**Battery-driven dipping device for thin-layer chromatography plates**

**Who and why**
- Analysts dip developed plates into reagent by hand. Uneven movement leaves bands and spoils the reading.
- They need a bench machine that lowers a plate into a glass tank at an even speed, waits, and lifts it out.

**Must work with**
- Plates 200 × 100 and 200 × 200 mm, from 0.1 mm foil to 2 mm glass, up to 0.2 kg
- Glass tanks 228 × 22 mm outside, 100 or 200 mm high, with a 4 mm floor; reagent stands 20 or 40 mm below the rim
- One 9 V block battery, 6LR61 size; no mains lead

**Performance**
- Speed adjustable from 25 to 50 mm/s, without visible jerks
- Dwell 0 to 8 s in 1 s steps, or unlimited
- Wets at least the lower 60 mm of a 100 mm plate and 130 mm of a 200 mm plate
- Plate hangs clear of the reagent before and after
- At least 3,000 dips per battery

**Size and mass**
- Footprint up to 280 × 180 mm
- Height up to 370 mm when set for 100 mm plates, 480 mm for 200 mm plates
- Up to 3.5 kg with the small tank

**Loads and safety**
- 100 N pressed down on the top when set for tall plates
- 7 N down on whatever holds the plate
- Anything blocking the movement meets no more than 25 N
- Plate size changed by hand, without tools; nothing may drop hard if let go

**Environment**
- Drips and vapour of acids, alcohols and solvents; wiped down daily

**Business**
- 250 a year
- Works cost aim: €650
- Maker: a small laboratory-instrument workshop. Dedicated tooling is limited to €5,000 in all, and one fitter assembles each machine.

**Design reasoning**

**Where the plate has to go**

I start with heights above the bench. Feet of 10 mm and a 5 mm base put the inside floor of either tank at 19 mm. The reagent stands at 95 mm in the low tank and 175 mm in the tall one. If the plate's foot stops at 24.7 mm, it clears the floor by 5.7 mm and reaches 70 mm or 150 mm below the level. A 100 mm plate then has to rise 75.5 mm to hang 5.2 mm above the reagent. For a 200 mm plate I allow 171 mm, which leaves 21 mm.

The two plates differ by 100 mm in length, and this decides the layout. A fixed column serving both would have to carry the holder to about 388 mm, which already breaks the 370 mm limit for small plates. So the whole column slides on two rods and latches at two heights 100 mm apart. One powered stroke of 172 mm serves both, with a middle stop for small plates. The machine stands 332 mm high when low and 432 mm when raised.

The base is 278 × 178 × 5 mm float glass, because it wipes clean. It is bought drilled, ground and then toughened. For toughening, holes usually lie at least six glass thicknesses, or 30 mm, from the corners. On a 250 × 160 mm plate the foot holes would be 15 mm away; here they are 31 mm away. Two rails on spacers locate the tank's ends. Rails and foot block are milled from PVC: strong acid attacks acetal, so I use acetal mainly inside the column, where its sliding properties are useful.

**Getting the movement past the reagent**

A slot in the column's front would be the shortest way out for the arm, but it would face the tank. I close the front and let a forked arm out through a 7 mm slot in each side. The arm is 2.5 mm stainless sheet. With 7 N on the holder's end, 57 mm outside the nearer leg, that leg takes 11.6 N, and 2 N more for half the weight of plate and moving parts. It sees 13.6 N × 43 mm = 585 N·mm. On a section modulus of 10.4 mm³ that is about 56 MPa.

The milled carriage runs on two 6 mm stainless rods. Two polymer bushes guide it on one rod, while a slot on the other only stops rotation, so small errors in rod spacing cannot jam it.

For the drive I compare a screw with a toothed belt. A screw of 2 mm lead would turn at 1,500 rpm for 50 mm/s and carry grease along its whole length, where vapour reaches it. A belt on a 20-tooth pulley moves 40 mm a turn, so 75 rpm is enough.

Carriage, holder and heaviest plate weigh about 4 N, and I allow 2.2 N for friction. The gearmotor's 0.06 N·m on a 6.4 mm pitch radius gives 9 N against that 6.2 N. At 50 mm/s the motor needs 6.4 V and 0.24 A, so the battery can sag to about 6.8 V before the speed drops.

Spur gears would waste less power, but an unlimited dwell would need holding current or a brake. A self-locking worm holds the plate with the power off. With 7 N on the holder as well, it holds 11 N, or 0.070 N·m. The running rating of 0.06 N·m would fall short of that, so the gearmotor is bought with a rating of 0.08 N·m at standstill. The controller cuts the motor at 0.55 A, or 15 N at the belt.

The pulley runs on its own shaft in two 685 bearings, so belt pull stays off the gearbox. At 35 N of pull, 16.5 mm ahead of the first bearing and with 9.5 mm between them, they carry 96 and 61 N. A spring tensions the belt before the motor screws are tightened, so the fitter needs no gauge.

**Holding foil and glass alike**

The holder is a milled, anodised aluminium channel with a stainless jaw sliding inside. A thumb pushes the jaw open by up to 2.4 mm. Four springs of about 0.88 N/mm, compressed 7.5 mm on a 2 mm plate, grip with 26 N. With a friction coefficient of 0.2 on two faces that holds 10 N, against a 2 N plate. The holder lifts off two headed bolts without tools. They stand on a hanger bar, 90 mm either side of the middle. There, 7 N on the holder's end tips it with 7 N × 10 mm = 70 N·mm, while the empty holder's own 1.18 N holds it down with 106 N·mm. With the bolts on the arm's legs, at 43 mm, it would be 399 against 51 N·mm, and the holder would tip off the far bolt. Two countersunk screws hold the bar to the legs. It is 2 mm anodised aluminium and weighs 13 g, where stainless steel would add 25 g to the drive's load.

**Changing height without a drop**

The support rods are 10 mm stainless, 44 mm apart, with grooves for a sprung 2 mm latch plate. The latch covers about 13 mm² of each rod, so even one rod taking all 100 N sees only about 8 MPa. The groove is the rod's weak section. With 100 N at the panel's front edge, 81 mm ahead of the rods, each rod carries 4.05 N·m. On a 7.5 mm core that is 98 MPa, about half the steel's yield.

Someone will let go of the column with the button pressed. A friction brake would make every lift heavy. I use air instead: a piston on the right rod runs in a 20 mm tube on the column, with one 0.65 mm bleed hole. The moving weight of about 15 N on 314 mm² raises the pressure by 0.05 MPa. I estimate half a second for the 100 mm, ending on a rubber cushion.

**Skin and frame on a small tooling budget**

A moulded housing would be light and quick to assemble, but its mould alone would exceed €5,000. So the shell is 1.5 mm aluminium and the front cover 1.2 mm stainless, both laser-cut and folded, with their outlines brushed because hands touch them. Inside is a folded 2 mm aluminium chassis with milled acetal blocks, dowelled where rods must line up. Steel for shell and chassis would add about half a kilogram and break the limit of 3.5 kg.

Motor, belt, pulley, bearings, switches, battery holder and tank are bought. Knobs and shafts are turned.

**Wiring, assembly and service**

The battery rides in the column, so no cable crosses the height joint, and none goes to the carriage. One board under the sloping panel carries the start button, ten-place dwell switch and speed potentiometer. Three microswitches in slots set the dip stops, and a fourth senses column height. Leads are made up on the bench and plugged in.

The fitter mounts the drive on the open chassis, adds guide rods, head block and switches, then slides the frame onto the finished base. Damper, panel, cover and shell follow. Five screws release the shell, and slack in the battery lead lets it come away before unplugging. The panel's screws lie under the bonded overlay, so for service the panel comes off together with the head block.

**Check against the brief**

- Plates and tanks: met. The jaw opens 2.4 mm, and a 2 mm plate passes the tank's ribs with 2.9 mm, or about 0.7 mm with all play taken up. At the lowest stop the holder is 1.5 mm above the tank's rim.
- Wetted height: met, at 70 and 150 mm below the level.
- Clear of the reagent: met, by 5.2 and 21 mm. The parked plate does not clear the tank's rim. For longer runs the middle switch can be set 16 mm higher and the tank filled further.
- Speed: 50 mm/s works on paper; range and evenness are to be tested.
- Dwell: the switch has the ten places needed; the timing is to be tested.
- Battery: to be tested. A tall plate at 25 mm/s takes 6.8 s each way at about 0.12 A up and 0.02 A down, or 0.27 mAh. A 1,200 mAh lithium cell gives about 4,400 dips, less the electronics' share.
- Blocked movement: 15 N of drive plus 4 N of weight makes 19 N; to be tested.
- Footprint and height: met, at 278 × 178 mm, with the glass cut to ±1 mm, and 332 or 432 mm.
- Mass: about 3.2 kg by estimate; to be weighed.
- 7 N on the holder: met by the sums above. At its ends, 70 N·mm tips the empty holder and 106 N·mm holds it on both bolts. The gearbox holds 0.070 N·m on a standstill rating of 0.08, and the nearer arm leg sees 56 MPa against a yield of about 205 MPa.
- 100 N on top: latch and rods hold. With the load at the panel's front edge, the front feet carry 72 N, 119 mm ahead of the rods. That bends the glass with 8.6 N·m, or 7.4 MPa averaged over its width and more around the rod holes, so the base is to be tested. On the foot block's 62 mm alone, less two 8 mm holes, it would be 45 MPa, so the glass is toughened after drilling, which gives it about 120 MPa. The rods' foot is not shown yet: the same load tips the 20 mm deep block with 100 N × 71 mm, or about 355 N on each rod screw. Clamping force and lean, with creep of the plastics, are to be worked out before release.
- Change of height: met without tools. A 200 mm plate must come off before the column is lowered.
- Soft landing: to be tested, as is the bleed hole. Suction may lift the base if the column is pulled up in much less than a second. That could spill a full tank, and letting in more air would make the base drop faster if released while carried. So a notice above the release button tells the user to take off the plate, then the tank, before raising or lowering the column. Whether a notice is enough here is still to be asked of the buyer.
- Drips and vapour: not met yet. The side slots have no seal, and acetone or dichloromethane will mark the PVC if left. Strong acid also attacks the holder's anodising. Both stay open: these pieces need more resistant materials, or the buyer must name milder reagents. Solvent vapour can reach the brushed motor and the switches, which may spark. The ignition risk must be assessed before release, and the slots, or the motor and switches, sealed if need be.
- Works cost: not costed; parts and fitting time are to be priced at 250 a year against the €650. Folded sheet, milled stock and catalogue drive parts serve it.
- Tooling: not costed; no piece needs a mould, but any fixtures are to be priced against the €5,000.
- Assembly by one fitter: to be tried on the first machine, where the gearmotor's screw pattern must also be checked.

design.py (build123d, millimetres) builds the pieces and their assembly, and ends with product, the parts list, where each made piece names the folder of its shop programs. Its other words: bodies: what moves as one, the first standing still; joins: how the copies of a body hold; joints: a tree, each at 0 in the pose drawn; after: joints that move first; holds_by: the pair that keeps a setting, or hand, or load; lifts_off: kept on by its weight, or free to be pulled out; stops: copies that meet at the end of a range; couples: gears, screws, belts and cables; followers: pushed along until they touch; springs: their two ends; cables: drawn only; order: each copy with the way it comes from, and how far; show: about six seconds of the product at work; comes_out: pulls right out; yearly: how many are made in a year; spec: the ratings, loads, sizes and flows of such a product; turn: leaves its place by turning; drives: what moves each axis; tools: tool points with their payload. Part 1 of 3:

FILE: design.py
"""Chromatogram immersion device: a battery-driven column that dips a thin-layer plate into a glass tank.

x to the right, y to the rear, z up."""
import math

from build123d import *


# Threads and holes
PITCH = {2: 0.4, 2.5: 0.45, 3: 0.5, 4: 0.7, 5: 0.8}
CLEAR = {2: 2.4, 2.5: 2.7, 3: 3.4, 4: 4.5, 5: 5.5}
LEAD_IN = 0.4
CLINCH_HOLE = 4.2  # seat of an M3 self-clinching nut or standoff
SINK_D = 6.8  # seat of an ISO 10642 M3 head
SLOTTED_HEAD, SLOTTED_SINK, SLOTTED_L = 3.8, 4, 8  # DIN 963 M2 screw and its seat
DOWEL_D, DOWEL_L, DOWEL_SEAT, DOWEL_HOLE = 3, 10, 2.97, 3.02  # ISO 2338 pin: tight in acetal, a slip fit in the chassis

# Base
FOOT_H, FOOT_TOP_D, FOOT_D, FOOT_SEAT = 10, 15, 12, 5
BASE_W, BASE_D, BASE_T, BASE_R, GLASS_HOLE = 278, 178, 5, 5, 8  # for toughening, the holes lie over six thicknesses from the corners
BASE_TOP = FOOT_H + BASE_T
POST_X, POST_Y = 110, 69
SPACER_D, SPACER_H = 11, 25
SPIGOT_D, SPIGOT_H = 7.4, 4  # keeps the screws off the glass
RAIL_W, RAIL_L, RAIL_H, RAIL_BEVEL, RAIL_THREAD = 30, 160, 28, 2.5, 12
RAIL_Z = BASE_TOP + SPACER_H
BLOCK_W, BLOCK_D, BLOCK_H, BLOCK_BEVEL = 62, 20, 12, 2.5
PAD_T = 2  # a plate under the glass spreads the load of the rod screws
ROD_SEAT, ROD_LOCK_Z = 9, 7.5
ROD_SCREW_Z = FOOT_H - PAD_T - 1.5  # under a plain and a wave washer, which keeps the glass clamped as the plastics settle

# Tank for 200 x 100 plates, and its lid
TANK_W, TANK_D, TANK_H, TANK_R, TANK_Y = 228, 22, 100, 3, -48
TANK_WALL, TANK_END, TANK_FLOOR, TANK_BEVEL = 3, 5, 4, 0.7
RIB_X, RIB_W, RIB_H, RIB_DROP = 70, 4, 1.5, 8  # ribs that guide the plate
NOTCH_W, NOTCH_X = TANK_D + 1, TANK_W / 2 + 0.5 - POST_X
LID_WALL, LID_TOP, LID_H, LID_PLAY, LID_EDGE = 2, 3, 20, 0.7, 2
LID_IN_W, LID_IN_D, LID_IN_R = TANK_W + 2 * LID_PLAY, TANK_D + 2 * LID_PLAY, 3.5

# Column; its heights count from its underside
COLUMN_Z, COLUMN_W, COLUMN_H, SLOPE = 72, 70, 258, 20
REAR_Y, FRONT_Y, SEAM_Y = 64, -31, -7
SHELL_T, SHELL_R = 1.5, 8
COVER_T, COVER_R, COVER_TAB_Y = 1.2, 10, 1.5
EDGE_BREAK = 0.3  # brushed onto the cut edges of shell and cover
COVER_X = COLUMN_W / 2 - SHELL_T
ROOM_X, ROOM_FRONT, ROOM_REAR = COVER_X - COVER_T, FRONT_Y + COVER_T, REAR_Y - SHELL_T
SLOT_Y, SLOT_Z, SLOT_R = 0, (19, 208), 3.5
CASE_SCREW_Y, CASE_SCREW_Z, CASE_HOLE = -3, (10, 223), 3.8
COVER_SCREW_Y, COVER_SCREW_Z = -15, (10, 217)
BATTERY_Z, BATTERY_PITCH, BATTERY_CUT = 44, 43, (22.4, 31.4)
BUTTON_Y, BUTTON_W, BUTTON_H, BUTTON_R, BUTTON_T, BUTTON_PROUD, BUTTON_EDGE = 44, 17, 22, 3, 5.5, 2.5, 0.6
BUTTON_X = BUTTON_T - BUTTON_PROUD - COLUMN_W / 2
BUTTON_RIM, BUTTON_SLOT = (2, 0.9), (2.4, 1)  # the rim keeps it behind the shell, the slot rides on the latch
NOTICE_W, NOTICE_H, NOTICE_T, NOTICE_Y, NOTICE_Z = 44, 30, 0.3, 30, 130  # a label above the button; its print is not drawn

# Height joint
LIFT, OVERRUN = 100, 0.6
ROD_X, ROD_Y, ROD_D, ROD_PLAY = 22, 50, 10, 0.06
ROD_Z = BASE_TOP + BLOCK_H - ROD_SEAT
ROD_TOP, ROD_TIP, ROD_THREAD, TIP_THREAD = 216, (1.5, 2.6), 12, 7
ROD_FLOAT = (ROD_D + 0.65, ROD_D + 0.05)  # the right rod guides the column; the left one runs in oblong holes and keeps it from turning
LATCH_Z, LATCH_T, LATCH_TRAVEL, LATCH_PLAY = 95, 2, 2.3, 0.2
GROOVE_D, GROOVE_W = 7.5, LATCH_T + 2 * OVERRUN  # the latch enters though a stop is off by the overrun
LATCH_X, LATCH_Y = (BUTTON_X - BUTTON_SLOT[1], 30), (32, 58.5)
LATCH_EYE, LATCH_SEAT = 11.2, 7.6
LATCH_SPRING = dict(wire=0.6, outer=6, active_coils=7, free_length=24, fitted_length=18)
SPRING_X, SPRING_DEPTH = LATCH_SPRING["fitted_length"] / 2, (LATCH_T + LATCH_SPRING["outer"]) / 2 + 2 * LATCH_PLAY
SLIDER_X, SLIDER_Y, SLIDER_NOSE_X, SLIDER_H = -BUTTON_X - LATCH_TRAVEL, (28, 62), 19.5, 16.2
SLIDER_Z = LATCH_Z - LATCH_PLAY
SLIDER_TOP = SLIDER_Z + SLIDER_H
SLIDER_SCREW_X, SLIDER_SCREW_Z, SLIDER_DOWEL_X = 10, 8, 15.5
WIRE_CLIP, WIRE_CLIP_Z = (-28.5, 14), (62, 148)
KEEPER_X, KEEPER_Y, KEEPER_T, KEEPER_THREAD, KEEPER_SCREWS = 16, (21.5, 54), 12, 9, [(-10, 26.5), (10, 26.5)]
TROUGH_DEPTH = (LATCH_SPRING["outer"] - LATCH_T) / 2  # the spring lies shut in between this trough and the slide block's pocket
CUSHION_D, CUSHION_H, CUSHION_STUD = 10, 10, 6  # the lowered column stands with it on the left rod's tip
CUSHION_SET, CUSHION_STROKE = 0.5, 1.5  # what it gives under the column's weight, and then until the latch bears
STOP_BAR_X, STOP_BAR_W, STOP_BAR_T, STOP_BAR_R, STOP_BAR_Z = -28, 8, 6, 3.2, ROD_TOP + CUSHION_H - CUSHION_SET
STOP_X, STOP_Y, STOP_SCREW_X = 9.5, ROD_Y + STOP_BAR_W / 2, 5.5
STOP_SCREW_Z = (SLIDER_Z + 10, STOP_BAR_Z + STOP_BAR_T / 2)

# A piston on the right rod runs in a tube on the column, and the air above it passes one bleed hole, in either direction.
# Let go at the top with the heaviest plate, the column sinks in half a second and lands on its cushion, from any height with 50 N at most.
# Released while the machine is carried, the base sinks at under 0.3 m/s onto the rebound ring.
# The hole lets in enough air that the base stays on the bench, even without a tank, when a hand raises the column in a second.
TUBE_D, TUBE_BORE, TUBE_LEAD, TUBE_SEAT = 22, 20, (0.4, 1.2), 3  # drawn cylinder tube; the lead-in takes the seal
TUBE_Z = SLIDER_TOP - TUBE_SEAT
PILOT_D, MOAT_D = TUBE_BORE - 0.3, 32  # the slide block's side cuts a flat on the pilot, which vents the room under the piston
BUNG_D, BLEED_D, BLEED_L, BLEED_MOUTH = TUBE_BORE - 0.2, 0.65, 1.5, 3
REBOUND = (9.7, 14, 3)
REBOUND_Z = SLIDER_TOP + LIFT + OVERRUN
PISTON_D, PISTON_H, PISTON_Z = TUBE_BORE - 0.6, 6, REBOUND_Z + REBOUND[2]
SEAL_ROOT, SEAL_W, SEAL_GROOVE_W, SEAL_LIP, SEAL_PRESS = 13, 2.4, 2.5, 0.8, 0.3  # for a 20 x 13 pneumatic piston seal; its springy Z-shaped web is drawn solid

SHEET_T, SHEET_R = 2, 2
WEB_Y, CHASSIS_X, FLANGE_Y, FLANGE_Z = 2.5, 25, 19, (19, 203)
WEB_REAR = WEB_Y + SHEET_T
NECK_X, EAR_Z, EAR_SCREW_X, EAR_SCREW_Z = 20, (205, 217), 27.5, 212.5
FLOOR_H, WELL_X, WELL_Z, FLOOR_SCREW_X, FLOOR_SCREW_Z = 18, 25.2, 8, 16, 13
HEAD_Z, HEAD_CHEEK_X, PANEL_SCREWS = 208, 23.8, [(-24.5, -16), (24.5, -16), (0, -25.5)]
FRAME_THREAD, PANEL_THREAD, CASE_THREAD = 7, 8, 9.5  # M3 in acetal takes two diameters of screw
FLOOR_DOWEL_X, HEAD_DOWEL_X, DOWEL_PROUD = 6, -20.5, 3  # the head block's pin stands out, so that pliers draw it
DOWEL_DEPTH = DOWEL_L - SHEET_T + 1

# The tank is filled to 20 below its rim. Parked, a 100 mm plate's foot hangs 5.2 above the reagent; dipped, 70.3 below that level and 5.7 above the tank's floor,
# and the rise that the plate causes wets 71 of a foil and 75 of 1.1 mm glass. The middle switch can be set higher by PARK_RAISE, where the foot clears the rim;
# filled to 8 below the rim, the tank then wets 83 to 88.
PARK_Z, PARK_RAISE, DIP_DOWN, DIP_UP = 103, 16, 76, 96
GUIDE_X, GUIDE_Y, GUIDE_D, GUIDE_Z, GUIDE_L = 18, -20, 6, 3, 212
GUIDE_SEAT = GUIDE_Z + GUIDE_L - HEAD_Z + 0.2
BUSH_D, BUSH_L, BUSH_FLANGE, BUFFER_T = 8, 8, 1, 2
CARRIAGE_X, CARRIAGE_Y, CARRIAGE_H, BARREL_X, BARREL_DROP = 24.5, (-26, -14), 12, -11.5, 10
LEG_X, ARM_SCREW_X, FORK_L, FORK_W = 16, 20, 8, GUIDE_D + 0.1
MOTOR_X, MOTOR_Z, IDLER_Z = -6.4, 214, 14
MOTOR_D, MOTOR_L, MOTOR_BOSS, SHAFT_D, SHAFT_L, TENSION = 16, 34, 5, 3, 10, 1.5
GEARBOX, GEARBOX_T, WORM_X, TERMINAL_X = (-8, 13, -16, 7), 16, 5, 5.5  # from the output shaft; guessed, to be checked on the unit bought
MOTOR_SCREWS, MOTOR_THREAD = [(0, -12), (10, -12)], 5  # below the pulley and beside the belt, where a key reaches them
BELT_PITCH, PULLEY_TEETH, BELT_W, BELT_Y = 2, 20, 6, -8.5  # GT2
PITCH_R = BELT_PITCH * PULLEY_TEETH / (2 * math.pi)
BELT_IN, BELT_OUT, TOOTH_H = PITCH_R - 0.25, PITCH_R + 0.38, 0.75
WHEEL_W, IDLER_FLANGE_D, IDLER_BORE = 9, 14, 6
BEARING = (3, 7, 3)  # 683
BEARING_SEAT = BEARING[1] - 0.01  # N7
AXLE_D, AXLE_COLLAR, AXLE_FLATS, AXLE_SHOULDER, AXLE_THREAD = 2.99, 8, 7, 4.2, 10
AXLE_SEAT = WEB_Y - BELT_Y - WHEEL_W / 2
AXLE_GROOVE = (2.3, 0.7)  # for a DIN 6799 2.3 clip
CLAMP_W, CLAMP_Y, CLAMP_Z, CLAMP_GROOVE, LUG_W = 8, (-15, -5), (-4, 6), 1.5, 5
CLAMP_X = MOTOR_X + BELT_IN - CLAMP_W / 2

# The pulley has a shaft of its own in two ball bearings, so the gearmotor gives torque only. At 35 N of belt pull they carry 96 and 61 N of the 280 N that each bears at rest.
PULLEY_D, PULLEY_HUB, PULLEY_BORE, PULLEY_SCREW_Z = 16, 6, 5, -6.5
MAIN_BEARING = (5, 11, 5)  # 685
MAIN_SEAT, MAIN_RING = MAIN_BEARING[1] - 0.01, 6.9  # N7; the inner ring's outside
MOUNT, MOUNT_L, MOUNT_R, MOUNT_LIP, LIP_D, MOUNT_ROOM, KEY_HOLE = (-8, 13, -22, 8), 24, 3, 1, 9, 11.6, 4
SLEEVE_D, SLEEVE_BORE, SLEEVE_L = 6.8, 5.1, 4.5  # one lies between the bearings, one before the pulley
SEAT_DEPTH = MOUNT_LIP + 2 * MAIN_BEARING[2] + SLEEVE_L
JOURNAL_D, JOURNAL_FLAT, FLAT_L = MAIN_BEARING[0] - 0.02, 2, 6
COUPLING_D, COUPLING_L, COUPLING_STEP, COUPLING_DEPTH = 10, 5.8, 0.7, 9  # the shaft's head, which takes the gearmotor's shaft
SHOULDER_Z = COUPLING_L + COUPLING_STEP
DRIVE_SHAFT_Y = WEB_REAR + SEAT_DEPTH + SHOULDER_Z
DRIVE_SHAFT_L, FLAT_Z = DRIVE_SHAFT_Y - BELT_Y + WHEEL_W / 2, DRIVE_SHAFT_Y - BELT_Y + PULLEY_SCREW_Z
# With the motor screws loose, the spring lifts the mount with 21 N, which leaves 10 N in each strand (9 to 12 over the slots); the screws then lock it
BELT_SPRING = dict(wire=0.8, outer=6.5, active_coils=10, free_length=26, fitted_length=15)
CUP_D, CUP_DEPTH = 7, 4
SPRING_SEAT_A, SPRING_SEAT_L, SPRING_SEAT_SCREWS = 12, 20, (9, 16)
BELT_SPRING_Z = MOTOR_Z + MOUNT[2] + CUP_DEPTH - BELT_SPRING["fitted_length"]
SPRING_SEAT_Z = BELT_SPRING_Z + CUP_DEPTH

# Arm; its heights count from the middle of its crossbar
ARM_T, ARM_R, ARM_X, ARM_W, ARM_Y = 2.5, 2.5, 48, 10, -1
ARM_RISE, ARM_TAB_Y, ARM_TAB_Z = 22, -38, 30.5
HANGER_X, HANGER_Z, HANGER_T = ARM_X - ARM_W / 2, 27, 2
HOOK_X, HANGER_END = 90, 95  # the bolts stand so far out that 7 N on the holder's end does not tip it, even empty
HANGER_SPAN = (-9.5, 3.5)  # from the bolts; the bar backs the holder over its whole height, so the plate hangs within half a degree
BOLT_HEAD, BOLT_NECK, BOLT_L = (5.5, 1.3), (3.6, 1.6), 5
DRIVER_SLOT = (0.8, 0.6)

SWITCH_L, SWITCH_T, SWITCH_H, SWITCH_HOLES, SWITCH_PINS = 12.8, 5.8, (-1.5, 5), 6.5, 5.08
LEVER_PIVOT, ROLLER_AT, ROLLER_D = (-5.2, 5.8), (7, 11.5), 4.8
ROLLER_TIP = ROLLER_AT[1] + ROLLER_D / 2
SWITCH_Y, SENSE_Z, SENSE_PRESS = 13.3, 150, 1.5  # the left rod keeps the height switch tripped wherever it floats in its oblong holes
SENSE_SLOT, NUT_PLATE = (2, CLEAR[2]), (11.5, 5)  # the height switch is set by 1 either way
CAM_X, CAM_D, CAM_CREST, CAM_H, CAM_RIM, CAM_STEM = -CHASSIS_X - SWITCH_T / 2, 9, 3, 1.9, 0.3, 4
CAM_FIT = CAM_STEM + 0.04
CAM_FLANK, CAM_PRESS = math.atan2(CAM_H - CAM_RIM, (CAM_D - CAM_CREST) / 2), ARM_Y + CAM_H - SWITCH_Y + ROLLER_TIP
TRIP_PRESS, TRIP_LEAD, SWITCH_SET = 1, 0.5, 1.5  # a switch trips when its roller is pressed in so far; the end ones do so just before the buffers; each is set along the travel
TRIP_ROLLER = LEVER_PIVOT[0] + math.sqrt(math.dist(ROLLER_AT, LEVER_PIVOT) ** 2 - (ROLLER_AT[1] - LEVER_PIVOT[1] - TRIP_PRESS) ** 2)
TRIP_AT = TRIP_ROLLER - CAM_CREST / 2 - (CAM_PRESS - TRIP_PRESS) / math.tan(CAM_FLANK) - ROLLER_D / 2 * math.tan(CAM_FLANK / 2)  # from a switch's middle to the cam's
SWITCHES = [(stop - way * TRIP_AT, way) for stop, way in ((PARK_Z - DIP_DOWN + TRIP_LEAD, -1), (PARK_Z, 1), (PARK_Z + DIP_UP - TRIP_LEAD, 1))]
SWITCH_SLOTS = [(round(z + more / 2, 1), SWITCH_HOLES + 2 * SWITCH_SET + more) for (z, _), more in zip(SWITCHES, (0, PARK_RAISE, 0))]
SENSE_X = -ROD_X + ROD_D / 2 - SENSE_PRESS + ROLLER_TIP

# Plate holder, for plates 200 wide and up to 2 thick; its sizes count from its lower rear edge
HOLDER_L, HOLDER_D, HOLDER_H, HOLDER_EDGE, CUTAWAY = 200, 18, 14, 1, (60, 5)
HOLDER_Y, HOLDER_Z = ARM_TAB_Y - HANGER_T, COLUMN_Z + PARK_Z + 17
REAR_LEG, FRONT_LEG, HOLDER_WEB = 3, 1.8, 3.5
MOUTH_Y, ROOF_Z = FRONT_LEG - HOLDER_D, HOLDER_H - HOLDER_WEB
HOOK_Z, HOOK_NECK, HOOK_HEAD, HOOK_LIP = 10, 3.8, 6, 1.5
HOOK_NECK_Z = HOOK_Z - (HOOK_NECK - BOLT_NECK[0]) / 2
FUNNEL_R, FUNNEL_ANGLE = 5, 60  # leads a bolt's head into its T-slot
FUNNEL_H = FUNNEL_R / math.tan(math.radians(FUNNEL_ANGLE / 2))
# The jaw is a channel that slides on the clamp bar: a thumb pushes its front leg back, and springs draw its rear leg against the plate
JAW_T, JAW_R, JAW_TRAVEL, JAW_PLAY, JAW_LIP_Z = 1, 1, 2.4, 0.3, 2
GRIP_Y, JAW_FRONT, JAW_TOP = -REAR_LEG - JAW_TRAVEL - JAW_T, MOUTH_Y + JAW_PLAY, ROOF_Z - JAW_PLAY
BAR_Y, BAR_Z, BAR_EDGE = (GRIP_Y - 6, GRIP_Y), (1, 9), 0.8  # the lower chamfer leads a plate in; it stops at the jaw's bend, 8.2 deep, and is gripped over 6.4
JAW_SCREW_X, JAW_SCREW_Z, JAW_THREAD = 79, 6, 7
LUG_SIZE = (6, 7)  # two lugs carry the bar and lead the jaw
JAW_NOTCH_W, JAW_NOTCH_Y = LUG_SIZE[0] + 2 * JAW_PLAY, JAW_FRONT + JAW_T + JAW_R + 0.5  # the notches run right through the front bend
JAW_SPRING = dict(wire=0.5, outer=5.5, active_coils=5, free_length=13, fitted_length=7.5)
JAW_SPRING_X, JAW_SPRING_Y, JAW_SPRING_Z, JAW_POCKET_D = (-60, -20, 20, 60), JAW_FRONT + JAW_T + JAW_SPRING["fitted_length"], sum(BAR_Z) / 2, 6

# Panel; its sizes count up the slope from the speed knob, heights from its face
PANEL_Y, RECESS, OVERLAY_T, PANEL_T = 1, 2, 0.5, 3
CONTROL_X, CONTROL_STEP = 15, 25
START_D, BOSS_D, SPINDLE_FLAT = 10, 7, 1.5
POT_SPINDLE, POT_BODY, POT_SHIFT, POT_PINS, POT_LUGS = 6, (9.8, 12), 0.5, (2.5, 7.5), 8.8  # Alps RK09K; body and lugs lie shifted toward the pins
DWELL_SPINDLE, DWELL_BODY, DWELL_PINS = 4, (10, 10), (7.62, 2.54)  # code switch with two rows of three pins
KNOB_D, KNOB_TOP_D, KNOB_H, KNOB_GAP, KNOB_BORE, KNOB_SCREW_Z = 11.5, 9, 17, 0.5, 9, 4
KNOB_TAPER = math.degrees(math.atan((KNOB_D - KNOB_TOP_D) / 2 / KNOB_H))
FLUTES, FLUTE_D, FLUTE_DEPTH = 6, 5, 0.3
CAP_SEAM_Z, CAP_SEAM_W, CAP_SEAM_D = 15.5, 0.5, 8.8
POINTER = (0.8, 0.4)
SPEED_SWEEP, DWELL_STEP, DIAL_R, TICK_W, TICK_DEPTH = 270, 36, (7.5, 10), 0.2, 0.3
DIALS = [(0, 5, SPEED_SWEEP / 4), (CONTROL_STEP, 10, DWELL_STEP)]  # speed 1 to 5; dwell 0 to 8 s and unlimited
STANDOFF_L, BOARD_T = 10, 1.6
BOARD_TOP = -OVERLAY_T - STANDOFF_L
BOARD_SCREWS = [(-25, 54), (25, 54), (25, 15.5), (-10, 17)]
SOCKETS = {"Battery": (-19, 17, 2), "Motor": (-19, 27, 3), "Switch": (-25.5, 23, 8)}  # JST PH: place and ways
PLUG_PITCH, SOCKET_H, PLUG_PROUD = 2, 6, 2

UP = (Align.CENTER, Align.CENTER, Align.MIN)
DOWN = (Align.CENTER, Align.CENTER, Align.MAX)
SIDES = (-1, 1)


def rim(y):
    """Height of the column's sloping top edge."""
    return COLUMN_H - (REAR_Y - y) * math.tan(math.radians(SLOPE))


def both_sides(half):
    """A whole outline from its right half."""
    return half + [(-x, *rest) for x, *rest in reversed(half)]


def corners(x0, x1, y0, y1, radius=0):
    return [(x0, y0, radius), (x1, y0, radius), (x1, y1, radius), (x0, y1, radius)]


COLUMN = Pos(0, 0, COLUMN_Z)
SLOPED = Pos(0, PANEL_Y, rim(PANEL_Y) - RECESS) * Rot(SLOPE, 0, 0)
PANEL = COLUMN * SLOPED

# Outlines, as corners with their radii
BLOCK_OUTLINE = both_sides([(BLOCK_W / 2 - BLOCK_BEVEL, -BLOCK_D / 2), (BLOCK_W / 2, BLOCK_BEVEL - BLOCK_D / 2),
                            (BLOCK_W / 2, BLOCK_D / 2 - BLOCK_BEVEL), (BLOCK_W / 2 - BLOCK_BEVEL, BLOCK_D / 2)])
RAIL_OUTLINE = both_sides([(RAIL_W / 2 - RAIL_BEVEL, -RAIL_L / 2), (RAIL_W / 2, RAIL_BEVEL - RAIL_L / 2),
                           (RAIL_W / 2, RAIL_L / 2 - RAIL_BEVEL), (RAIL_W / 2 - RAIL_BEVEL, RAIL_L / 2)])
FLOOR_OUTLINE = both_sides([(ROOM_X, ROOM_FRONT + 0.2, COVER_R - 0.5), (ROOM_X, ROOM_REAR, SHELL_R - SHELL_T)])
IDLER_POCKET, IDLER_POCKET_Z = corners(MOTOR_X - 6, MOTOR_X + 6, FRONT_Y - 4, BELT_Y + 6, 3.5), 5
HEAD_OUTLINE = [(-ROOM_X, ROOM_FRONT + 0.2, COVER_R - 0.5), (ROOM_X, ROOM_FRONT + 0.2, COVER_R - 0.5), (ROOM_X, WEB_Y), (HEAD_CHEEK_X, WEB_Y), (HEAD_CHEEK_X, -6, 3.2),
                (MOTOR_X + 9.5, -6), (MOTOR_X + 9.5, -15.5, 3.2), (MOTOR_X - 9.5, -15.5, 3.2), (MOTOR_X - 9.5, WEB_Y), (-ROOM_X, WEB_Y)]
SLIDER_OUTLINE = both_sides([(SLIDER_NOSE_X, WEB_REAR, 1), (SLIDER_NOSE_X, SLIDER_Y[0], 3.5), (SLIDER_X, SLIDER_Y[0], 1), (SLIDER_X, SLIDER_Y[1], 3),
                             (STOP_X + 3.5, SLIDER_Y[1], 1), (STOP_X + 3.5, STOP_Y, 3.5)])
SPRING_POCKET = corners(-SPRING_X - 1, SPRING_X, BUTTON_Y - 4.8, BUTTON_Y + 4.8, 1.5)
LATCH_WINDOW = corners(-SPRING_X, SPRING_X + 1, BUTTON_Y - 3.3, BUTTON_Y + 3.3)
LATCH_OUTLINE = [(LATCH_X[0], LATCH_Y[0], 1), (LATCH_X[1], LATCH_Y[0], 1), (LATCH_X[1], LATCH_Y[1], 3), (LATCH_X[0], LATCH_Y[1], 3)]
BUTTON_RIM_OUTLINE = both_sides([(BUTTON_W / 2 + BUTTON_RIM[0], s * (BUTTON_H / 2 + BUTTON_RIM[0]), BUTTON_R + BUTTON_RIM[0]) for s in SIDES])
KEEPER_OUTLINE = corners(-KEEPER_X, KEEPER_X, *KEEPER_Y, 2)
WEB_OUTLINE = [(NECK_X, WELL_Z), (NECK_X, FLANGE_Z[0]), (CHASSIS_X, FLANGE_Z[0]), (CHASSIS_X, FLANGE_Z[1]), (NECK_X, FLANGE_Z[1]), (NECK_X, EAR_Z[0]), (ROOM_X, EAR_Z[0], 1)]
WEB_CROWN = [(ROOM_X, EAR_Z[1], 1), (MOTOR_X + 10, EAR_Z[1]), (MOTOR_X + 10, MOTOR_Z + 8, 3), (MOTOR_X - 10, MOTOR_Z + 8, 3), (MOTOR_X - 10, EAR_Z[1]), (-ROOM_X, EAR_Z[1], 1)]
CARRIAGE_OUTLINE = [(-CARRIAGE_X, -CARRIAGE_H / 2 - BARREL_DROP), (BARREL_X, -CARRIAGE_H / 2 - BARREL_DROP), (BARREL_X, -CARRIAGE_H / 2, 3.5),
                    (CARRIAGE_X, -CARRIAGE_H / 2), (CARRIAGE_X, CARRIAGE_H / 2), (-CARRIAGE_X, CARRIAGE_H / 2)]
PANEL_OUTLINE = both_sides([(ROOM_X - 0.3, -32.2, COVER_R), (ROOM_X - 0.3, 63.6, SHELL_R - 1)])
OVERLAY_OUTLINE = both_sides([(ROOM_X - 0.3, -32.4, COVER_R), (ROOM_X - 0.3, 1.5), (COVER_X - 0.3, 1.5), (COVER_X - 0.3, 64.8, SHELL_R - 1)])
BOARD_OUTLINE = [(7, -9, 1), (23, -9, 1), (23, 11.5, 1), (29.5, 11.5, 2), (29.5, 58.5, 4), (-29.5, 58.5, 4), (-29.5, 11.5, 2), (7, 11.5, 1)]
CONTROL_HOLES = [(0, BOSS_D + 1), (CONTROL_STEP, BOSS_D + 1), (2 * CONTROL_STEP, START_D + 1)]


def outline(points, mode=Mode.ADD):
    """A closed polygon in the open sketch; a third number rounds that corner."""
    face = Face(Wire.make_polygon([p[:2] for p in points]))
    for x, y, *radius in points:
        if any(radius):
            face = face.fillet_2d(radius[0], [face.vertices().sort_by_distance((x, y, 0))[0]])
    add(face, mode=mode)


def turned(profile):
    """Revolves a profile of (radius, z) about the z axis."""
    with BuildSketch(Plane.XZ) as half:
        outline(profile)
    revolve(half.sketch, Axis.Z)


def on(point, outward):
    """A place on a face, for a hole or a screw."""
    return Plane(origin=point, z_dir=outward).location


def bore(diameter, depth, lead=0):
    """A hole that goes down from each open location, with a lead-in."""
    Cylinder(diameter / 2, depth, align=DOWN, mode=Mode.SUBTRACT)
    if lead:
        Cone(diameter / 2, diameter / 2 + lead, lead, align=DOWN, mode=Mode.SUBTRACT)


def tapped(size, depth):
    """A blind thread, with its core hole three pitches deeper."""
    bore(size, depth)
    bore(size - PITCH[size], depth + 3 * PITCH[size])


def sunk(size, seat, depth):
    """A countersunk clearance hole."""
    bore(CLEAR[size], depth, (seat - CLEAR[size]) / 2)


def rod_holes(z, depth):
    """The two guide holes of a block, from a height upward."""
    with Locations(on((ROD_X, ROD_Y, z), (0, 0, -1))):
        bore(ROD_D, depth, LEAD_IN)
    with BuildSketch(Plane.XY.offset(z)) as oblong, Locations((-ROD_X, ROD_Y)):
        SlotOverall(*ROD_FLOAT)
    extrude(oblong.sketch, amount=depth, mode=Mode.SUBTRACT)
    with Locations([on((s * (ROD_FLOAT[0] - ROD_FLOAT[1]) / 2 - ROD_X, ROD_Y, z), (0, 0, -1)) for s in SIDES]):
        bore(ROD_FLOAT[1], LEAD_IN, LEAD_IN)


def side_plane(x=0):
    """Sketches in y and z."""
    return Plane.YZ.offset(x)


def front_plane(y=0):
    """Sketches in x and z; an extrusion goes toward the front."""
    return Plane.XZ.offset(-y)


# ---------------------------------------------------------------- base

def make_base_plate():
    with BuildPart() as plate:
        with BuildSketch():
            RectangleRounded(BASE_W, BASE_D, BASE_R)
        extrude(amount=BASE_T)
        chamfer(plate.edges().filter_by(Plane.XY), 0.5)
        with GridLocations(2 * POST_X, 2 * POST_Y, 2, 2):
            Hole(GLASS_HOLE / 2)
        with Locations([(s * ROD_X, ROD_Y) for s in SIDES]):
            Hole(GLASS_HOLE / 2)
    return plate.part


def make_foot():
    with BuildPart() as foot:
        turned([(4, 0), (FOOT_D / 2, 0, 1), (FOOT_TOP_D / 2, FOOT_H), (2.1, FOOT_H), (2.1, FOOT_SEAT), (4, FOOT_SEAT)])
    return foot.part


def make_spacer():
    with BuildPart() as spacer:
        turned([(0, -SPIGOT_H), (SPIGOT_D / 2 - LEAD_IN, -SPIGOT_H), (SPIGOT_D / 2, LEAD_IN - SPIGOT_H), (SPIGOT_D / 2, 0),
                (SPACER_D / 2, 0), (SPACER_D / 2, SPACER_H), (0, SPACER_H)])
        Hole(CLEAR[4] / 2)
    return spacer.part


def make_rail(side):
    with BuildPart() as rail:
        with BuildSketch():
            outline(RAIL_OUTLINE)
        extrude(amount=RAIL_H)
        chamfer(rail.edges().group_by(Axis.Z)[-1], RAIL_BEVEL)
        with BuildSketch():
            outline(corners(-RAIL_W, NOTCH_X, TANK_Y - NOTCH_W / 2, TANK_Y + NOTCH_W / 2))
        extrude(amount=RAIL_H, mode=Mode.SUBTRACT)
        with Locations([on((0, s * POST_Y, 0), (0, 0, -1)) for s in SIDES]):
            tapped(4, RAIL_THREAD)
        if side < 0:
            mirror(about=Plane.YZ, mode=Mode.REPLACE)
    return rail.part


def make_right_rail():
    return make_rail(1)


def make_left_rail():
    return make_rail(-1)


def make_foot_block():
    with BuildPart() as block:
        with BuildSketch():
            outline(BLOCK_OUTLINE)
        extrude(amount=BLOCK_H)
        with GridLocations(2 * ROD_X, 0, 2, 1):
            Cylinder(SPIGOT_D / 2, SPIGOT_H, align=DOWN)
            Hole(CLEAR[5] / 2)
        with Locations([(s * ROD_X, 0, BLOCK_H) for s in SIDES]):
            bore(ROD_D, ROD_SEAT, LEAD_IN)
        with Locations([on((s * ROD_X, BLOCK_D / 2, ROD_LOCK_Z), (0, 1, 0)) for s in SIDES]):
            bore(4, BLOCK_D / 2)
    return block.part


def make_glass_pad():
    with BuildPart() as pad:
        with BuildSketch():
            SlotOverall(BLOCK_W, BLOCK_D)
            with GridLocations(2 * ROD_X, 0, 2, 1):
                Circle(CLEAR[5] / 2, mode=Mode.SUBTRACT)
        extrude(amount=PAD_T)
    return pad.part


ROD_L = COLUMN_Z + ROD_TOP - ROD_Z
ROD_R = (ROD_D - ROD_PLAY) / 2
ROD_GROOVES = [(COLUMN_Z + LATCH_Z - CUSHION_STROKE - ROD_Z, GROOVE_D, CUSHION_STROKE + LATCH_T + OVERRUN),  # the latch stays clear while the cushion gives
               (COLUMN_Z + LATCH_Z + LIFT - ROD_Z, GROOVE_D, GROOVE_W)]


def make_support_rod():
    with BuildPart() as rod:
        turned([(0, 0), (ROD_R - LEAD_IN, 0), (ROD_R, LEAD_IN), (ROD_R, ROD_L - ROD_TIP[1]), (ROD_R - ROD_TIP[0], ROD_L), (0, ROD_L)])
        for z, diameter, width in ROD_GROOVES:
            with BuildSketch(Plane.XY.offset(z)):
                Circle(ROD_D)
                Circle(diameter / 2, mode=Mode.SUBTRACT)
            extrude(amount=width, mode=Mode.SUBTRACT)
        with Locations(on((0, 0, 0), (0, 0, -1))):
            tapped(5, ROD_THREAD)
        with Locations((0, 0, ROD_L)):
            tapped(3, TIP_THREAD)
    return rod.part


def make_tank():
    with BuildPart() as tank:
        with BuildSketch():
            RectangleRounded(TANK_W, TANK_D, TANK_R)
        extrude(amount=TANK_H)
        fillet(tank.edges().group_by(Axis.Z)[0], TANK_R - 0.5)
        chamfer(tank.edges().group_by(Axis.Z)[-1], TANK_BEVEL)
        inner = TANK_D / 2 - TANK_WALL
        with BuildSketch(side_plane()):
            outline([(-inner, TANK_FLOOR, 2), (inner, TANK_FLOOR, 2), (inner, TANK_H), (-inner, TANK_H)])
        extrude(amount=TANK_W / 2 - TANK_END, both=True, mode=Mode.SUBTRACT)
        with BuildSketch(*[side_plane(s * RIB_X) for s in SIDES]):
            outline([(inner, TANK_FLOOR), (inner, TANK_H - RIB_DROP), (inner - RIB_H, TANK_H - 2 * RIB_DROP), (inner - RIB_H, TANK_FLOOR)])
        extrude(amount=RIB_W / 2, both=True)
    return tank.part


def make_lid():
    with BuildPart() as lid:
        with BuildSketch():
            RectangleRounded(LID_IN_W + 2 * LID_WALL, LID_IN_D + 2 * LID_WALL, LID_IN_R + LID_WALL)
        extrude(amount=LID_H)
        fillet(lid.edges().group_by(Axis.Z)[-1], LID_EDGE)
        with BuildSketch():
            RectangleRounded(LID_IN_W, LID_IN_D, LID_IN_R)
        extrude(amount=LID_H - LID_TOP, mode=Mode.SUBTRACT)
    return lid.part


# ---------------------------------------------------------------- column: skin

def cut_edges(channel):
    """The outline of a sheet bent to a U, on both sides of its three walls and two bends."""
    edges = [edge for face in channel.faces().sort_by(SortBy.AREA)[-10:] for edge in face.outer_wire().edges()]
    return [edge for edge in edges if edges.count(edge) == 1]


def make_shell():
    outer, inner_r = COLUMN_W / 2, SHELL_R - SHELL_T
    with BuildPart() as shell:
        with BuildSketch():
            outline([(outer, SEAM_Y), (outer, REAR_Y, SHELL_R), (-outer, REAR_Y, SHELL_R), (-outer, SEAM_Y),
                     (-COVER_X, SEAM_Y), (-COVER_X, ROOM_REAR, inner_r), (COVER_X, ROOM_REAR, inner_r), (COVER_X, SEAM_Y)])
        extrude(amount=COLUMN_H)
        split(bisect_by=Plane(SLOPED * Pos(0, 0, RECESS * math.cos(math.radians(SLOPE)))), keep=Keep.BOTTOM)
        with BuildSketch(side_plane()):
            outline([(FRONT_Y, SLOT_Z[0]), (SLOT_Y, SLOT_Z[0], SLOT_R), (SLOT_Y, SLOT_Z[1], SLOT_R), (FRONT_Y, SLOT_Z[1])])
            with Locations([(CASE_SCREW_Y, z) for z in CASE_SCREW_Z]):
                Circle(CASE_HOLE / 2)
        extrude(amount=outer, both=True, mode=Mode.SUBTRACT)
        chamfer(cut_edges(shell), EDGE_BREAK)
        with BuildSketch(side_plane(-outer)), Locations((BUTTON_Y, LATCH_Z + LATCH_T / 2)):
            RectangleRounded(BUTTON_W + 0.8, BUTTON_H + 0.8, BUTTON_R + 0.4)
        extrude(amount=SHELL_T, mode=Mode.SUBTRACT)
        chamfer(shell.edges(Select.LAST).group_by(Axis.X)[0], EDGE_BREAK)
        with BuildSketch(front_plane(REAR_Y)):
            with Locations((0, BATTERY_Z)):
                RectangleRounded(*BATTERY_CUT, 1)
                with GridLocations(0, BATTERY_PITCH, 1, 2):
                    Circle(CLINCH_HOLE / 2)
            with Locations((0, CASE_SCREW_Z[0])):
                Circle(CASE_HOLE / 2)
        extrude(amount=SHELL_T, mode=Mode.SUBTRACT)
    return shell.part


def make_front_cover():
    # The sheet is bought with a fine rolled-in pattern, drawn smooth
    inner_r = COVER_R - COVER_T
    with BuildPart() as cover:
        with BuildSketch():
            outline([(COVER_X, COVER_TAB_Y), (COVER_X, FRONT_Y, COVER_R), (-COVER_X, FRONT_Y, COVER_R), (-COVER_X, COVER_TAB_Y),
                     (-ROOM_X, COVER_TAB_Y), (-ROOM_X, ROOM_FRONT, inner_r), (ROOM_X, ROOM_FRONT, inner_r), (ROOM_X, COVER_TAB_Y)])
        extrude(amount=COLUMN_H)
        split(bisect_by=Plane(SLOPED * Pos(0, 0, RECESS * math.cos(math.radians(SLOPE)))), keep=Keep.BOTTOM)
        with BuildSketch(side_plane()):
            outline([(SEAM_Y, SLOT_Z[0], 1), (REAR_Y, SLOT_Z[0]), (REAR_Y, SLOT_Z[1]), (SEAM_Y, SLOT_Z[1], 1)])
            with Locations([(CASE_SCREW_Y, z) for z in CASE_SCREW_Z]):
                Circle(CASE_HOLE / 2)
        extrude(amount=COVER_X, both=True, mode=Mode.SUBTRACT)
        chamfer(cut_edges(cover), EDGE_BREAK)
        with Locations([on((s * COVER_X, COVER_SCREW_Y, z), (s, 0, 0)) for s in SIDES for z in COVER_SCREW_Z]):
            sunk(2, SLOTTED_SINK, COVER_T)
    return cover.part


def make_release_button():
    with BuildPart() as button:
        with BuildSketch():
            RectangleRounded(BUTTON_W, BUTTON_H, BUTTON_R)
        extrude(amount=BUTTON_T)
        chamfer(button.edges().group_by(Axis.Z)[-1], BUTTON_EDGE)
        with BuildSketch():
            outline(BUTTON_RIM_OUTLINE)
        extrude(amount=BUTTON_RIM[1])
        with BuildSketch():
            Rectangle(2 * BUTTON_W, BUTTON_SLOT[0])
        extrude(amount=BUTTON_SLOT[1], mode=Mode.SUBTRACT)
    return button.part


def make_notice():
    with BuildPart() as notice:
        with BuildSketch():
            RectangleRounded(NOTICE_W, NOTICE_H, 2)
        extrude(amount=NOTICE_T)
    return notice.part


def make_panel_plate():
    with BuildPart() as plate:
        with BuildSketch():
            outline(PANEL_OUTLINE)
            for s, diameter in CONTROL_HOLES:
                with Locations((CONTROL_X, s)):
                    Circle(diameter / 2, mode=Mode.SUBTRACT)
            with Locations(BOARD_SCREWS):
                Circle(CLINCH_HOLE / 2, mode=Mode.SUBTRACT)
        extrude(amount=-PANEL_T)
        with Locations(PANEL_SCREWS):
            sunk(3, SINK_D, PANEL_T)
    return plate.part


def dial_angles(marks, step):
    return [90 + step * (k - (marks - 1) / 2) for k in range(marks)]


def make_overlay():
    with BuildPart() as overlay:
        with BuildSketch():
            outline(OVERLAY_OUTLINE)
            for s, diameter in CONTROL_HOLES:
                with Locations((CONTROL_X, s)):
                    Circle(diameter / 2, mode=Mode.SUBTRACT)
        extrude(amount=-OVERLAY_T)
        with BuildSketch():
            for s, marks, step in DIALS:
                with Locations([Pos(CONTROL_X, s) * Rot(0, 0, a) * Pos(sum(DIAL_R) / 2, 0) for a in dial_angles(marks, step)]):
                    Rectangle(DIAL_R[1] - DIAL_R[0], TICK_W)
        extrude(amount=-TICK_DEPTH, mode=Mode.SUBTRACT)
    return overlay.part


FLUTE_R = (KNOB_D + FLUTE_D) / 2 - FLUTE_DEPTH  # of a flute's axis, at the knob's foot


def fluted_knob(spindle):
    with BuildPart() as knob:
        Cone(KNOB_D / 2, KNOB_TOP_D / 2, KNOB_H, align=UP)
        chamfer(knob.edges().sort_by(Axis.Z)[-1], LEAD_IN)
        with BuildSketch(Plane.XY.offset(CAP_SEAM_Z)):
            Circle(KNOB_D)
            Circle(CAP_SEAM_D / 2, mode=Mode.SUBTRACT)
        extrude(amount=CAP_SEAM_W, mode=Mode.SUBTRACT)
        with PolarLocations(FLUTE_R, FLUTES):
            Cylinder(FLUTE_D / 2, 3 * KNOB_H, rotation=(0, -KNOB_TAPER, 0), mode=Mode.SUBTRACT)
        with Locations(on((0, 0, 0), (0, 0, -1))):
            bore(spindle, KNOB_BORE, LEAD_IN)
        with Locations(on((0, KNOB_D / 2, KNOB_SCREW_Z), (0, 1, 0))):
            bore(3, KNOB_D / 2)
        with BuildSketch(front_plane(KNOB_D / 2)):
            outline([(-POINTER[0] / 2, KNOB_H), (0, KNOB_H - POINTER[1]), (POINTER[0] / 2, KNOB_H)])
        extrude(amount=KNOB_D / 2, mode=Mode.SUBTRACT)
    return knob.part


def make_knob():
    return fluted_knob(DWELL_SPINDLE)


def make_speed_knob():
    return fluted_knob(POT_SPINDLE)


# ---------------------------------------------------------------- column: frame and latch

def make_floor_block():
    with BuildPart() as block:
        with BuildSketch():
            outline(FLOOR_OUTLINE)
        extrude(amount=FLOOR_H)
        with BuildSketch(Plane.XY.offset(WELL_Z)):
            outline([(-WELL_X, FRONT_Y), (WELL_X, FRONT_Y), (WELL_X, WEB_REAR, 3.5), (-WELL_X, WEB_REAR, 3.5)])
            outline(corners(-ROOM_X, ROOM_X, FRONT_Y, GUIDE_Y))
        extrude(amount=FLOOR_H, mode=Mode.SUBTRACT)
        with BuildSketch(Plane.XY.offset(IDLER_POCKET_Z)):
            outline(IDLER_POCKET)
        extrude(amount=FLOOR_H, mode=Mode.SUBTRACT)
        rod_holes(0, FLOOR_H)
        with Locations([(s * GUIDE_X, GUIDE_Y, WELL_Z) for s in SIDES]):
            bore(GUIDE_D, WELL_Z - GUIDE_Z, LEAD_IN)
        with Locations([on((s * FLOOR_SCREW_X, WEB_REAR, FLOOR_SCREW_Z), (0, -1, 0)) for s in SIDES]):
            tapped(3, FRAME_THREAD)
        with Locations(on((FLOOR_DOWEL_X, WEB_REAR, FLOOR_SCREW_Z), (0, -1, 0))):
            bore(DOWEL_SEAT, DOWEL_DEPTH, LEAD_IN)
        with Locations(on((MOTOR_X, WEB_REAR, IDLER_Z), (0, -1, 0))):
            tapped(4, AXLE_THREAD - 1)
        with Locations(on((0, ROOM_REAR, CASE_SCREW_Z[0]), (0, 1, 0))):
            tapped(3, CASE_THREAD)
        with Locations([on((s * ROOM_X, CASE_SCREW_Y, CASE_SCREW_Z[0]), (s, 0, 0)) for s in SIDES]):
            bore(3, ROOM_X - WELL_X)
        with Locations([on((s * ROOM_X, COVER_SCREW_Y, COVER_SCREW_Z[0]), (s, 0, 0)) for s in SIDES]):
            bore(2, ROOM_X - WELL_X)
    return block.part


WEB_HOLES = [(s * x, z) for x, z in ((FLOOR_SCREW_X, FLOOR_SCREW_Z), (SLIDER_SCREW_X, SLIDER_Z + SLIDER_SCREW_Z), (EAR_SCREW_X, EAR_SCREW_Z)) for s in SIDES]
SEAT_HOLES = [(MOTOR_X, SPRING_SEAT_Z - drop) for drop in SPRING_SEAT_SCREWS]
DOWELS = [(FLOOR_DOWEL_X, FLOOR_SCREW_Z), *[(s * SLIDER_DOWEL_X, SLIDER_Z + SLIDER_SCREW_Z) for s in SIDES], (HEAD_DOWEL_X, EAR_SCREW_Z)]
MOTOR_SLOTS = [(MOTOR_X, MOTOR_Z, SLEEVE_D + 0.8), *[(MOTOR_X + x, MOTOR_Z + z, CLEAR[3]) for x, z in MOTOR_SCREWS]]


def make_chassis():
    inner, outer_r = CHASSIS_X - SHEET_T, SHEET_R + SHEET_T
    with BuildPart() as chassis:
        with BuildSketch(front_plane(WEB_REAR)):
            outline(WEB_OUTLINE + WEB_CROWN + both_sides(WEB_OUTLINE)[len(WEB_OUTLINE):])
            outline(corners(-CHASSIS_X, CHASSIS_X, *FLANGE_Z), Mode.SUBTRACT)
        extrude(amount=SHEET_T)
        with BuildSketch(Plane.XY.offset(FLANGE_Z[0])):
            outline([(CHASSIS_X, FLANGE_Y), (CHASSIS_X, WEB_Y, outer_r), (-CHASSIS_X, WEB_Y, outer_r), (-CHASSIS_X, FLANGE_Y),
                     (-inner, FLANGE_Y), (-inner, WEB_REAR, SHEET_R), (inner, WEB_REAR, SHEET_R), (inner, FLANGE_Y)])
        extrude(amount=FLANGE_Z[1] - FLANGE_Z[0])
        with BuildSketch(front_plane(WEB_REAR)):
            with Locations(WEB_HOLES + SEAT_HOLES):
                Circle(CLEAR[3] / 2)
            with Locations(DOWELS):
                Circle(DOWEL_HOLE / 2)
            with Locations((MOTOR_X, IDLER_Z)):
                Circle(CLEAR[4] / 2)
            for x, z, width in MOTOR_SLOTS:  # the motor mount slides up to tension the belt
                with Locations((x, z)):
                    SlotCenterToCenter(2 * TENSION, width, rotation=90)
        extrude(amount=SHEET_T, mode=Mode.SUBTRACT)
        with BuildSketch(side_plane(-CHASSIS_X)):
            for z, length in SWITCH_SLOTS:
                with Locations((SWITCH_Y, z)):
                    SlotCenterToCenter(length, CLEAR[2], rotation=90)
        extrude(amount=SHEET_T, mode=Mode.SUBTRACT)
    return chassis.part


HEAD_SEAT = Pos(0, 0, -HEAD_Z) * SLOPED * Pos(0, 0, -OVERLAY_T - PANEL_T)


def make_head_block():
    with BuildPart() as head:
        with BuildSketch():
            outline(HEAD_OUTLINE)
        extrude(amount=COLUMN_H - HEAD_Z)
        split(bisect_by=Plane(HEAD_SEAT), keep=Keep.BOTTOM)
        with Locations([on((s * GUIDE_X, GUIDE_Y, 0), (0, 0, -1)) for s in SIDES]):
            bore(GUIDE_D, GUIDE_SEAT, LEAD_IN)
        with Locations([HEAD_SEAT * Pos(x, s) for x, s in PANEL_SCREWS]):
            tapped(3, PANEL_THREAD)
        with Locations([on((s * EAR_SCREW_X, WEB_Y, EAR_SCREW_Z - HEAD_Z), (0, 1, 0)) for s in SIDES]):
            tapped(3, FRAME_THREAD)
        with Locations([on((s * ROOM_X, CASE_SCREW_Y, CASE_SCREW_Z[1] - HEAD_Z), (s, 0, 0)) for s in SIDES]):
            tapped(3, CASE_THREAD)
        with Locations([on((s * ROOM_X, COVER_SCREW_Y, COVER_SCREW_Z[1] - HEAD_Z), (s, 0, 0)) for s in SIDES]):
            tapped(2, SLOTTED_L)
        with Locations(on((HEAD_DOWEL_X, WEB_Y, EAR_SCREW_Z - HEAD_Z), (0, 1, 0))):
            bore(DOWEL_SEAT, DOWEL_DEPTH - DOWEL_PROUD, LEAD_IN)
    return head.part


def make_slide_block():
    with BuildPart() as block:
        with BuildSketch():
            outline(SLIDER_OUTLINE)
        extrude(amount=SLIDER_H)
        with BuildSketch():
            outline(corners(-SLIDER_X, SLIDER_X, LATCH_Y[0] - LATCH_PLAY, LATCH_Y[1] + LATCH_PLAY))
        extrude(amount=LATCH_T + LATCH_PLAY, mode=Mode.SUBTRACT)
        with BuildSketch():
            outline(SPRING_POCKET)
        extrude(amount=SPRING_DEPTH, mode=Mode.SUBTRACT)
        rod_holes(LATCH_T + LATCH_PLAY, SLIDER_H)
        with BuildSketch(Plane((ROD_X, ROD_Y, SLIDER_H), x_dir=(1, 0, 0), z_dir=(0, -1, 0))):  # seat of the damper tube
            outline([(PILOT_D / 2 - LEAD_IN, 0), (PILOT_D / 2, -LEAD_IN), (PILOT_D / 2, -TUBE_SEAT), (MOAT_D / 2, -TUBE_SEAT), (MOAT_D / 2, 0)])
        revolve(axis=Axis((ROD_X, ROD_Y, 0), (0, 0, 1)), mode=Mode.SUBTRACT)
        with Locations([on((x, y, 0), (0, 0, -1)) for x, y in KEEPER_SCREWS]):
            tapped(3, KEEPER_THREAD)
        with Locations([on((s * STOP_SCREW_X, STOP_Y, STOP_SCREW_Z[0] - SLIDER_Z), (0, 1, 0)) for s in SIDES]):
            tapped(3, FRAME_THREAD)
        with Locations([on((s * SLIDER_SCREW_X, WEB_REAR, SLIDER_SCREW_Z), (0, -1, 0)) for s in SIDES]):
            tapped(3, FRAME_THREAD)
        with Locations([on((s * SLIDER_DOWEL_X, WEB_REAR, SLIDER_SCREW_Z), (0, -1, 0)) for s in SIDES]):
            bore(DOWEL_SEAT, DOWEL_DEPTH, LEAD_IN)
    return block.part

LATCH_SEAT_X = ROD_X - (LATCH_SEAT - GROOVE_D) / 2, -ROD_X - (LATCH_SEAT - GROOVE_D) / 2


def make_latch():
    with BuildPart() as latch:
        with BuildSketch():
            outline(LATCH_OUTLINE)
            outline(LATCH_WINDOW, Mode.SUBTRACT)
            with Locations([(x, ROD_Y) for x in LATCH_SEAT_X]):
                Circle(LATCH_SEAT / 2, mode=Mode.SUBTRACT)
            with Locations([(s * ROD_X - LATCH_TRAVEL, ROD_Y) for s in SIDES]):
                Circle(LATCH_EYE / 2, mode=Mode.SUBTRACT)
        extrude(amount=LATCH_T)
    return latch.part


def make_latch_keeper():
    with BuildPart() as keeper:
        with BuildSketch():
            outline(KEEPER_OUTLINE)
        extrude(amount=-KEEPER_T)
        with BuildSketch():
            outline(SPRING_POCKET)
        extrude(amount=-TROUGH_DEPTH, mode=Mode.SUBTRACT)
        with Locations([on((x, y, -KEEPER_T), (0, 0, -1)) for x, y in KEEPER_SCREWS]):
            sunk(3, SINK_D, KEEPER_T)
    return keeper.part


def make_spring(sizes):
    with BuildPart() as spring:
        Cylinder(sizes["outer"] / 2, sizes["fitted_length"], align=UP)
        Hole(sizes["outer"] / 2 - sizes["wire"])
    return spring.part


def make_latch_spring():
    return make_spring(LATCH_SPRING)


STOP_SCREWS = [(s * STOP_SCREW_X, z) for z in STOP_SCREW_Z for s in SIDES]


def make_stop_bracket():
    """The strap by which the lowered column hangs from the stop bar."""
    with BuildPart() as bracket:
        with BuildSketch():
            outline(corners(-STOP_X, STOP_X, STOP_SCREW_Z[0] - 6, STOP_SCREW_Z[1] + 4, 1))
            with Locations(STOP_SCREWS):
                Circle(CLEAR[3] / 2, mode=Mode.SUBTRACT)
            with Locations((SENSE_X, SENSE_Z)), GridLocations(0, SWITCH_HOLES, 1, 2):
                SlotCenterToCenter(*SENSE_SLOT, mode=Mode.SUBTRACT)
        extrude(amount=SHEET_T)
    return bracket.part


def stop_bar_outline():
    with BuildSketch() as shape:
        outline(corners(STOP_BAR_X, ROD_X, -STOP_BAR_W / 2, STOP_BAR_W / 2, 2))
        with Locations((ROD_X, 0)):
            Circle(TUBE_D / 2)
        fillet(shape.vertices().filter_by_position(Axis.X, 0, ROD_X), STOP_BAR_R)
    return shape.sketch


def make_stop_bar():
    """It carries the cushion over the left rod, and plugs the damper tube over the right one."""
    shape = stop_bar_outline()
    with BuildPart() as bar:
        extrude(shape, amount=STOP_BAR_T)
        with Locations((ROD_X, 0, 0)):
            Cylinder(BUNG_D / 2, TUBE_SEAT, align=DOWN)
        chamfer(bar.edges().group_by(Axis.Z)[0], LEAD_IN)
        with Locations((ROD_X, 0, STOP_BAR_T)):
            bore(BLEED_MOUTH, STOP_BAR_T + TUBE_SEAT - BLEED_L)
            bore(BLEED_D, STOP_BAR_T + TUBE_SEAT)
        with Locations((-ROD_X, 0, STOP_BAR_T)):
            bore(4, STOP_BAR_T)
        with Locations([on((s * STOP_SCREW_X, STOP_BAR_W / 2, STOP_BAR_T / 2), (0, 1, 0)) for s in SIDES]):
            bore(3, STOP_BAR_W)
    return bar.part


TUBE_L = STOP_BAR_Z - TUBE_Z


def make_damper_tube():
    inner, outer, (flare, lead) = TUBE_BORE / 2, TUBE_D / 2, TUBE_LEAD
    with BuildPart() as tube:
        turned([(inner + flare, 0), (outer, 0), (outer, TUBE_L), (inner + flare, TUBE_L), (inner, TUBE_L - lead), (inner, lead)])
    return tube.part


PISTON_SEAT = ROD_TOP - PISTON_Z  # the piston sits so deep on the rod's tip, and the cone centres it
PISTON_RECESS = round(2 * (ROD_R - ROD_TIP[0] * (1 - PISTON_SEAT / ROD_TIP[1])), 1)
SEAL_Z = (PISTON_H - SEAL_GROOVE_W) / 2


def make_damper_piston():
    radius, root = PISTON_D / 2, SEAL_ROOT / 2
    with BuildPart() as piston:
        turned([(0, 0), (radius - LEAD_IN, 0), (radius, LEAD_IN), (radius, SEAL_Z), (root, SEAL_Z), (root, SEAL_Z + SEAL_GROOVE_W), (radius, SEAL_Z + SEAL_GROOVE_W),
                (radius, PISTON_H - LEAD_IN), (radius - LEAD_IN, PISTON_H), (0, PISTON_H)])
        with Locations((0, 0, PISTON_H)):
            sunk(3, SINK_D, PISTON_H)
        with Locations(on((0, 0, 0), (0, 0, -1))):
            bore(PISTON_RECESS, PISTON_SEAT)
    return piston.part


# ---------------------------------------------------------------- dip drive

GUIDE_R = GUIDE_D / 2 - 0.02


def make_guide_rod():
    with BuildPart() as rod:
        Cylinder(GUIDE_R, GUIDE_L, align=UP)
        chamfer(rod.edges().filter_by(GeomType.CIRCLE), LEAD_IN)
    return rod.part


LUG_X = MOTOR_X + BELT_OUT
RECESS_X = CLAMP_X - CLAMP_W / 2 - 0.05


def make_carriage():
    rear = ARM_Y - ARM_T
    with BuildPart() as carriage:
        with BuildSketch(front_plane(CARRIAGE_Y[1])):
            outline(CARRIAGE_OUTLINE)
        extrude(amount=CARRIAGE_Y[1] - CARRIAGE_Y[0])
        with BuildSketch():
            for x0, x1 in ((-CARRIAGE_X, -LEG_X), (LUG_X, LUG_X + LUG_W), (LEG_X, CARRIAGE_X)):
                outline(corners(x0, x1, CARRIAGE_Y[1], rear))
        extrude(amount=CARRIAGE_H / 2, both=True)
        with BuildSketch():
            outline(corners(RECESS_X, LUG_X, CLAMP_Y[0], rear))
            with Locations((GUIDE_X, GUIDE_Y)):
                SlotOverall(FORK_L, FORK_W)  # floats sideways on the second rod
        extrude(amount=CARRIAGE_H, both=True, mode=Mode.SUBTRACT)
        with Locations((-GUIDE_X, GUIDE_Y, CARRIAGE_H / 2)):
            bore(BUSH_D, CARRIAGE_H + BARREL_DROP, LEAD_IN)
        with Locations([on((s * ARM_SCREW_X, rear, 0), (0, 1, 0)) for s in SIDES]):
            tapped(3, FRAME_THREAD)
        with Locations(on((CLAMP_X, CLAMP_Y[0], 0), (0, 1, 0))):
            bore(CLEAR[3], CLAMP_Y[0] - CARRIAGE_Y[0])
    return carriage.part


CLAMP_L = CLAMP_Y[1] - CLAMP_Y[0]
CLAMP_GROOVES = list(range(CLAMP_Z[0] + 1, CLAMP_Z[1], BELT_PITCH))


def make_belt_clamp():
    with BuildPart() as clamp:
        with BuildSketch(front_plane(CLAMP_L)):
            outline(corners(-CLAMP_W / 2, CLAMP_W / 2, *CLAMP_Z))
            with Locations([(CLAMP_W / 2, z) for z in CLAMP_GROOVES]):
                Circle(CLAMP_GROOVE / 2, mode=Mode.SUBTRACT)  # takes the teeth of a GT2 belt
            Circle(1.5, mode=Mode.SUBTRACT)
        extrude(amount=CLAMP_L)
    return clamp.part


KEY_Z = WEB_REAR - DRIVE_SHAFT_Y + COUPLING_L / 2  # where a key reaches the coupling screw
CUP_Z = -SPRING_SEAT_A / 2


def make_motor_mount():
    """z = 0 lies on the chassis, and the gearmotor on the far end."""
    with BuildPart() as mount:
        with BuildSketch():
            outline(corners(*MOUNT, MOUNT_R))
        extrude(amount=-MOUNT_L)
        with Locations(on((0, 0, -MOUNT_L), (0, 0, -1))):
            bore(LIP_D, MOUNT_L)
            bore(MAIN_SEAT, MOUNT_L - MOUNT_LIP)
            bore(MOUNT_ROOM, MOUNT_L - SEAT_DEPTH - 1, LEAD_IN)
        with Locations(on((0, 0, -SEAT_DEPTH - 1), (0, 0, -1))):
            bore(MAIN_SEAT, 1, (MOUNT_ROOM - MAIN_SEAT) / 2)
        with Locations(MOTOR_SCREWS):
            bore(CLEAR[3], MOUNT_L)
        with Locations(on((0, MOUNT[3], KEY_Z), (0, 1, 0))):
            bore(KEY_HOLE, MOUNT[3])
        with Locations(on((0, MOUNT[2], CUP_Z), (0, -1, 0))):
            bore(CUP_D, CUP_DEPTH)
    return mount.part
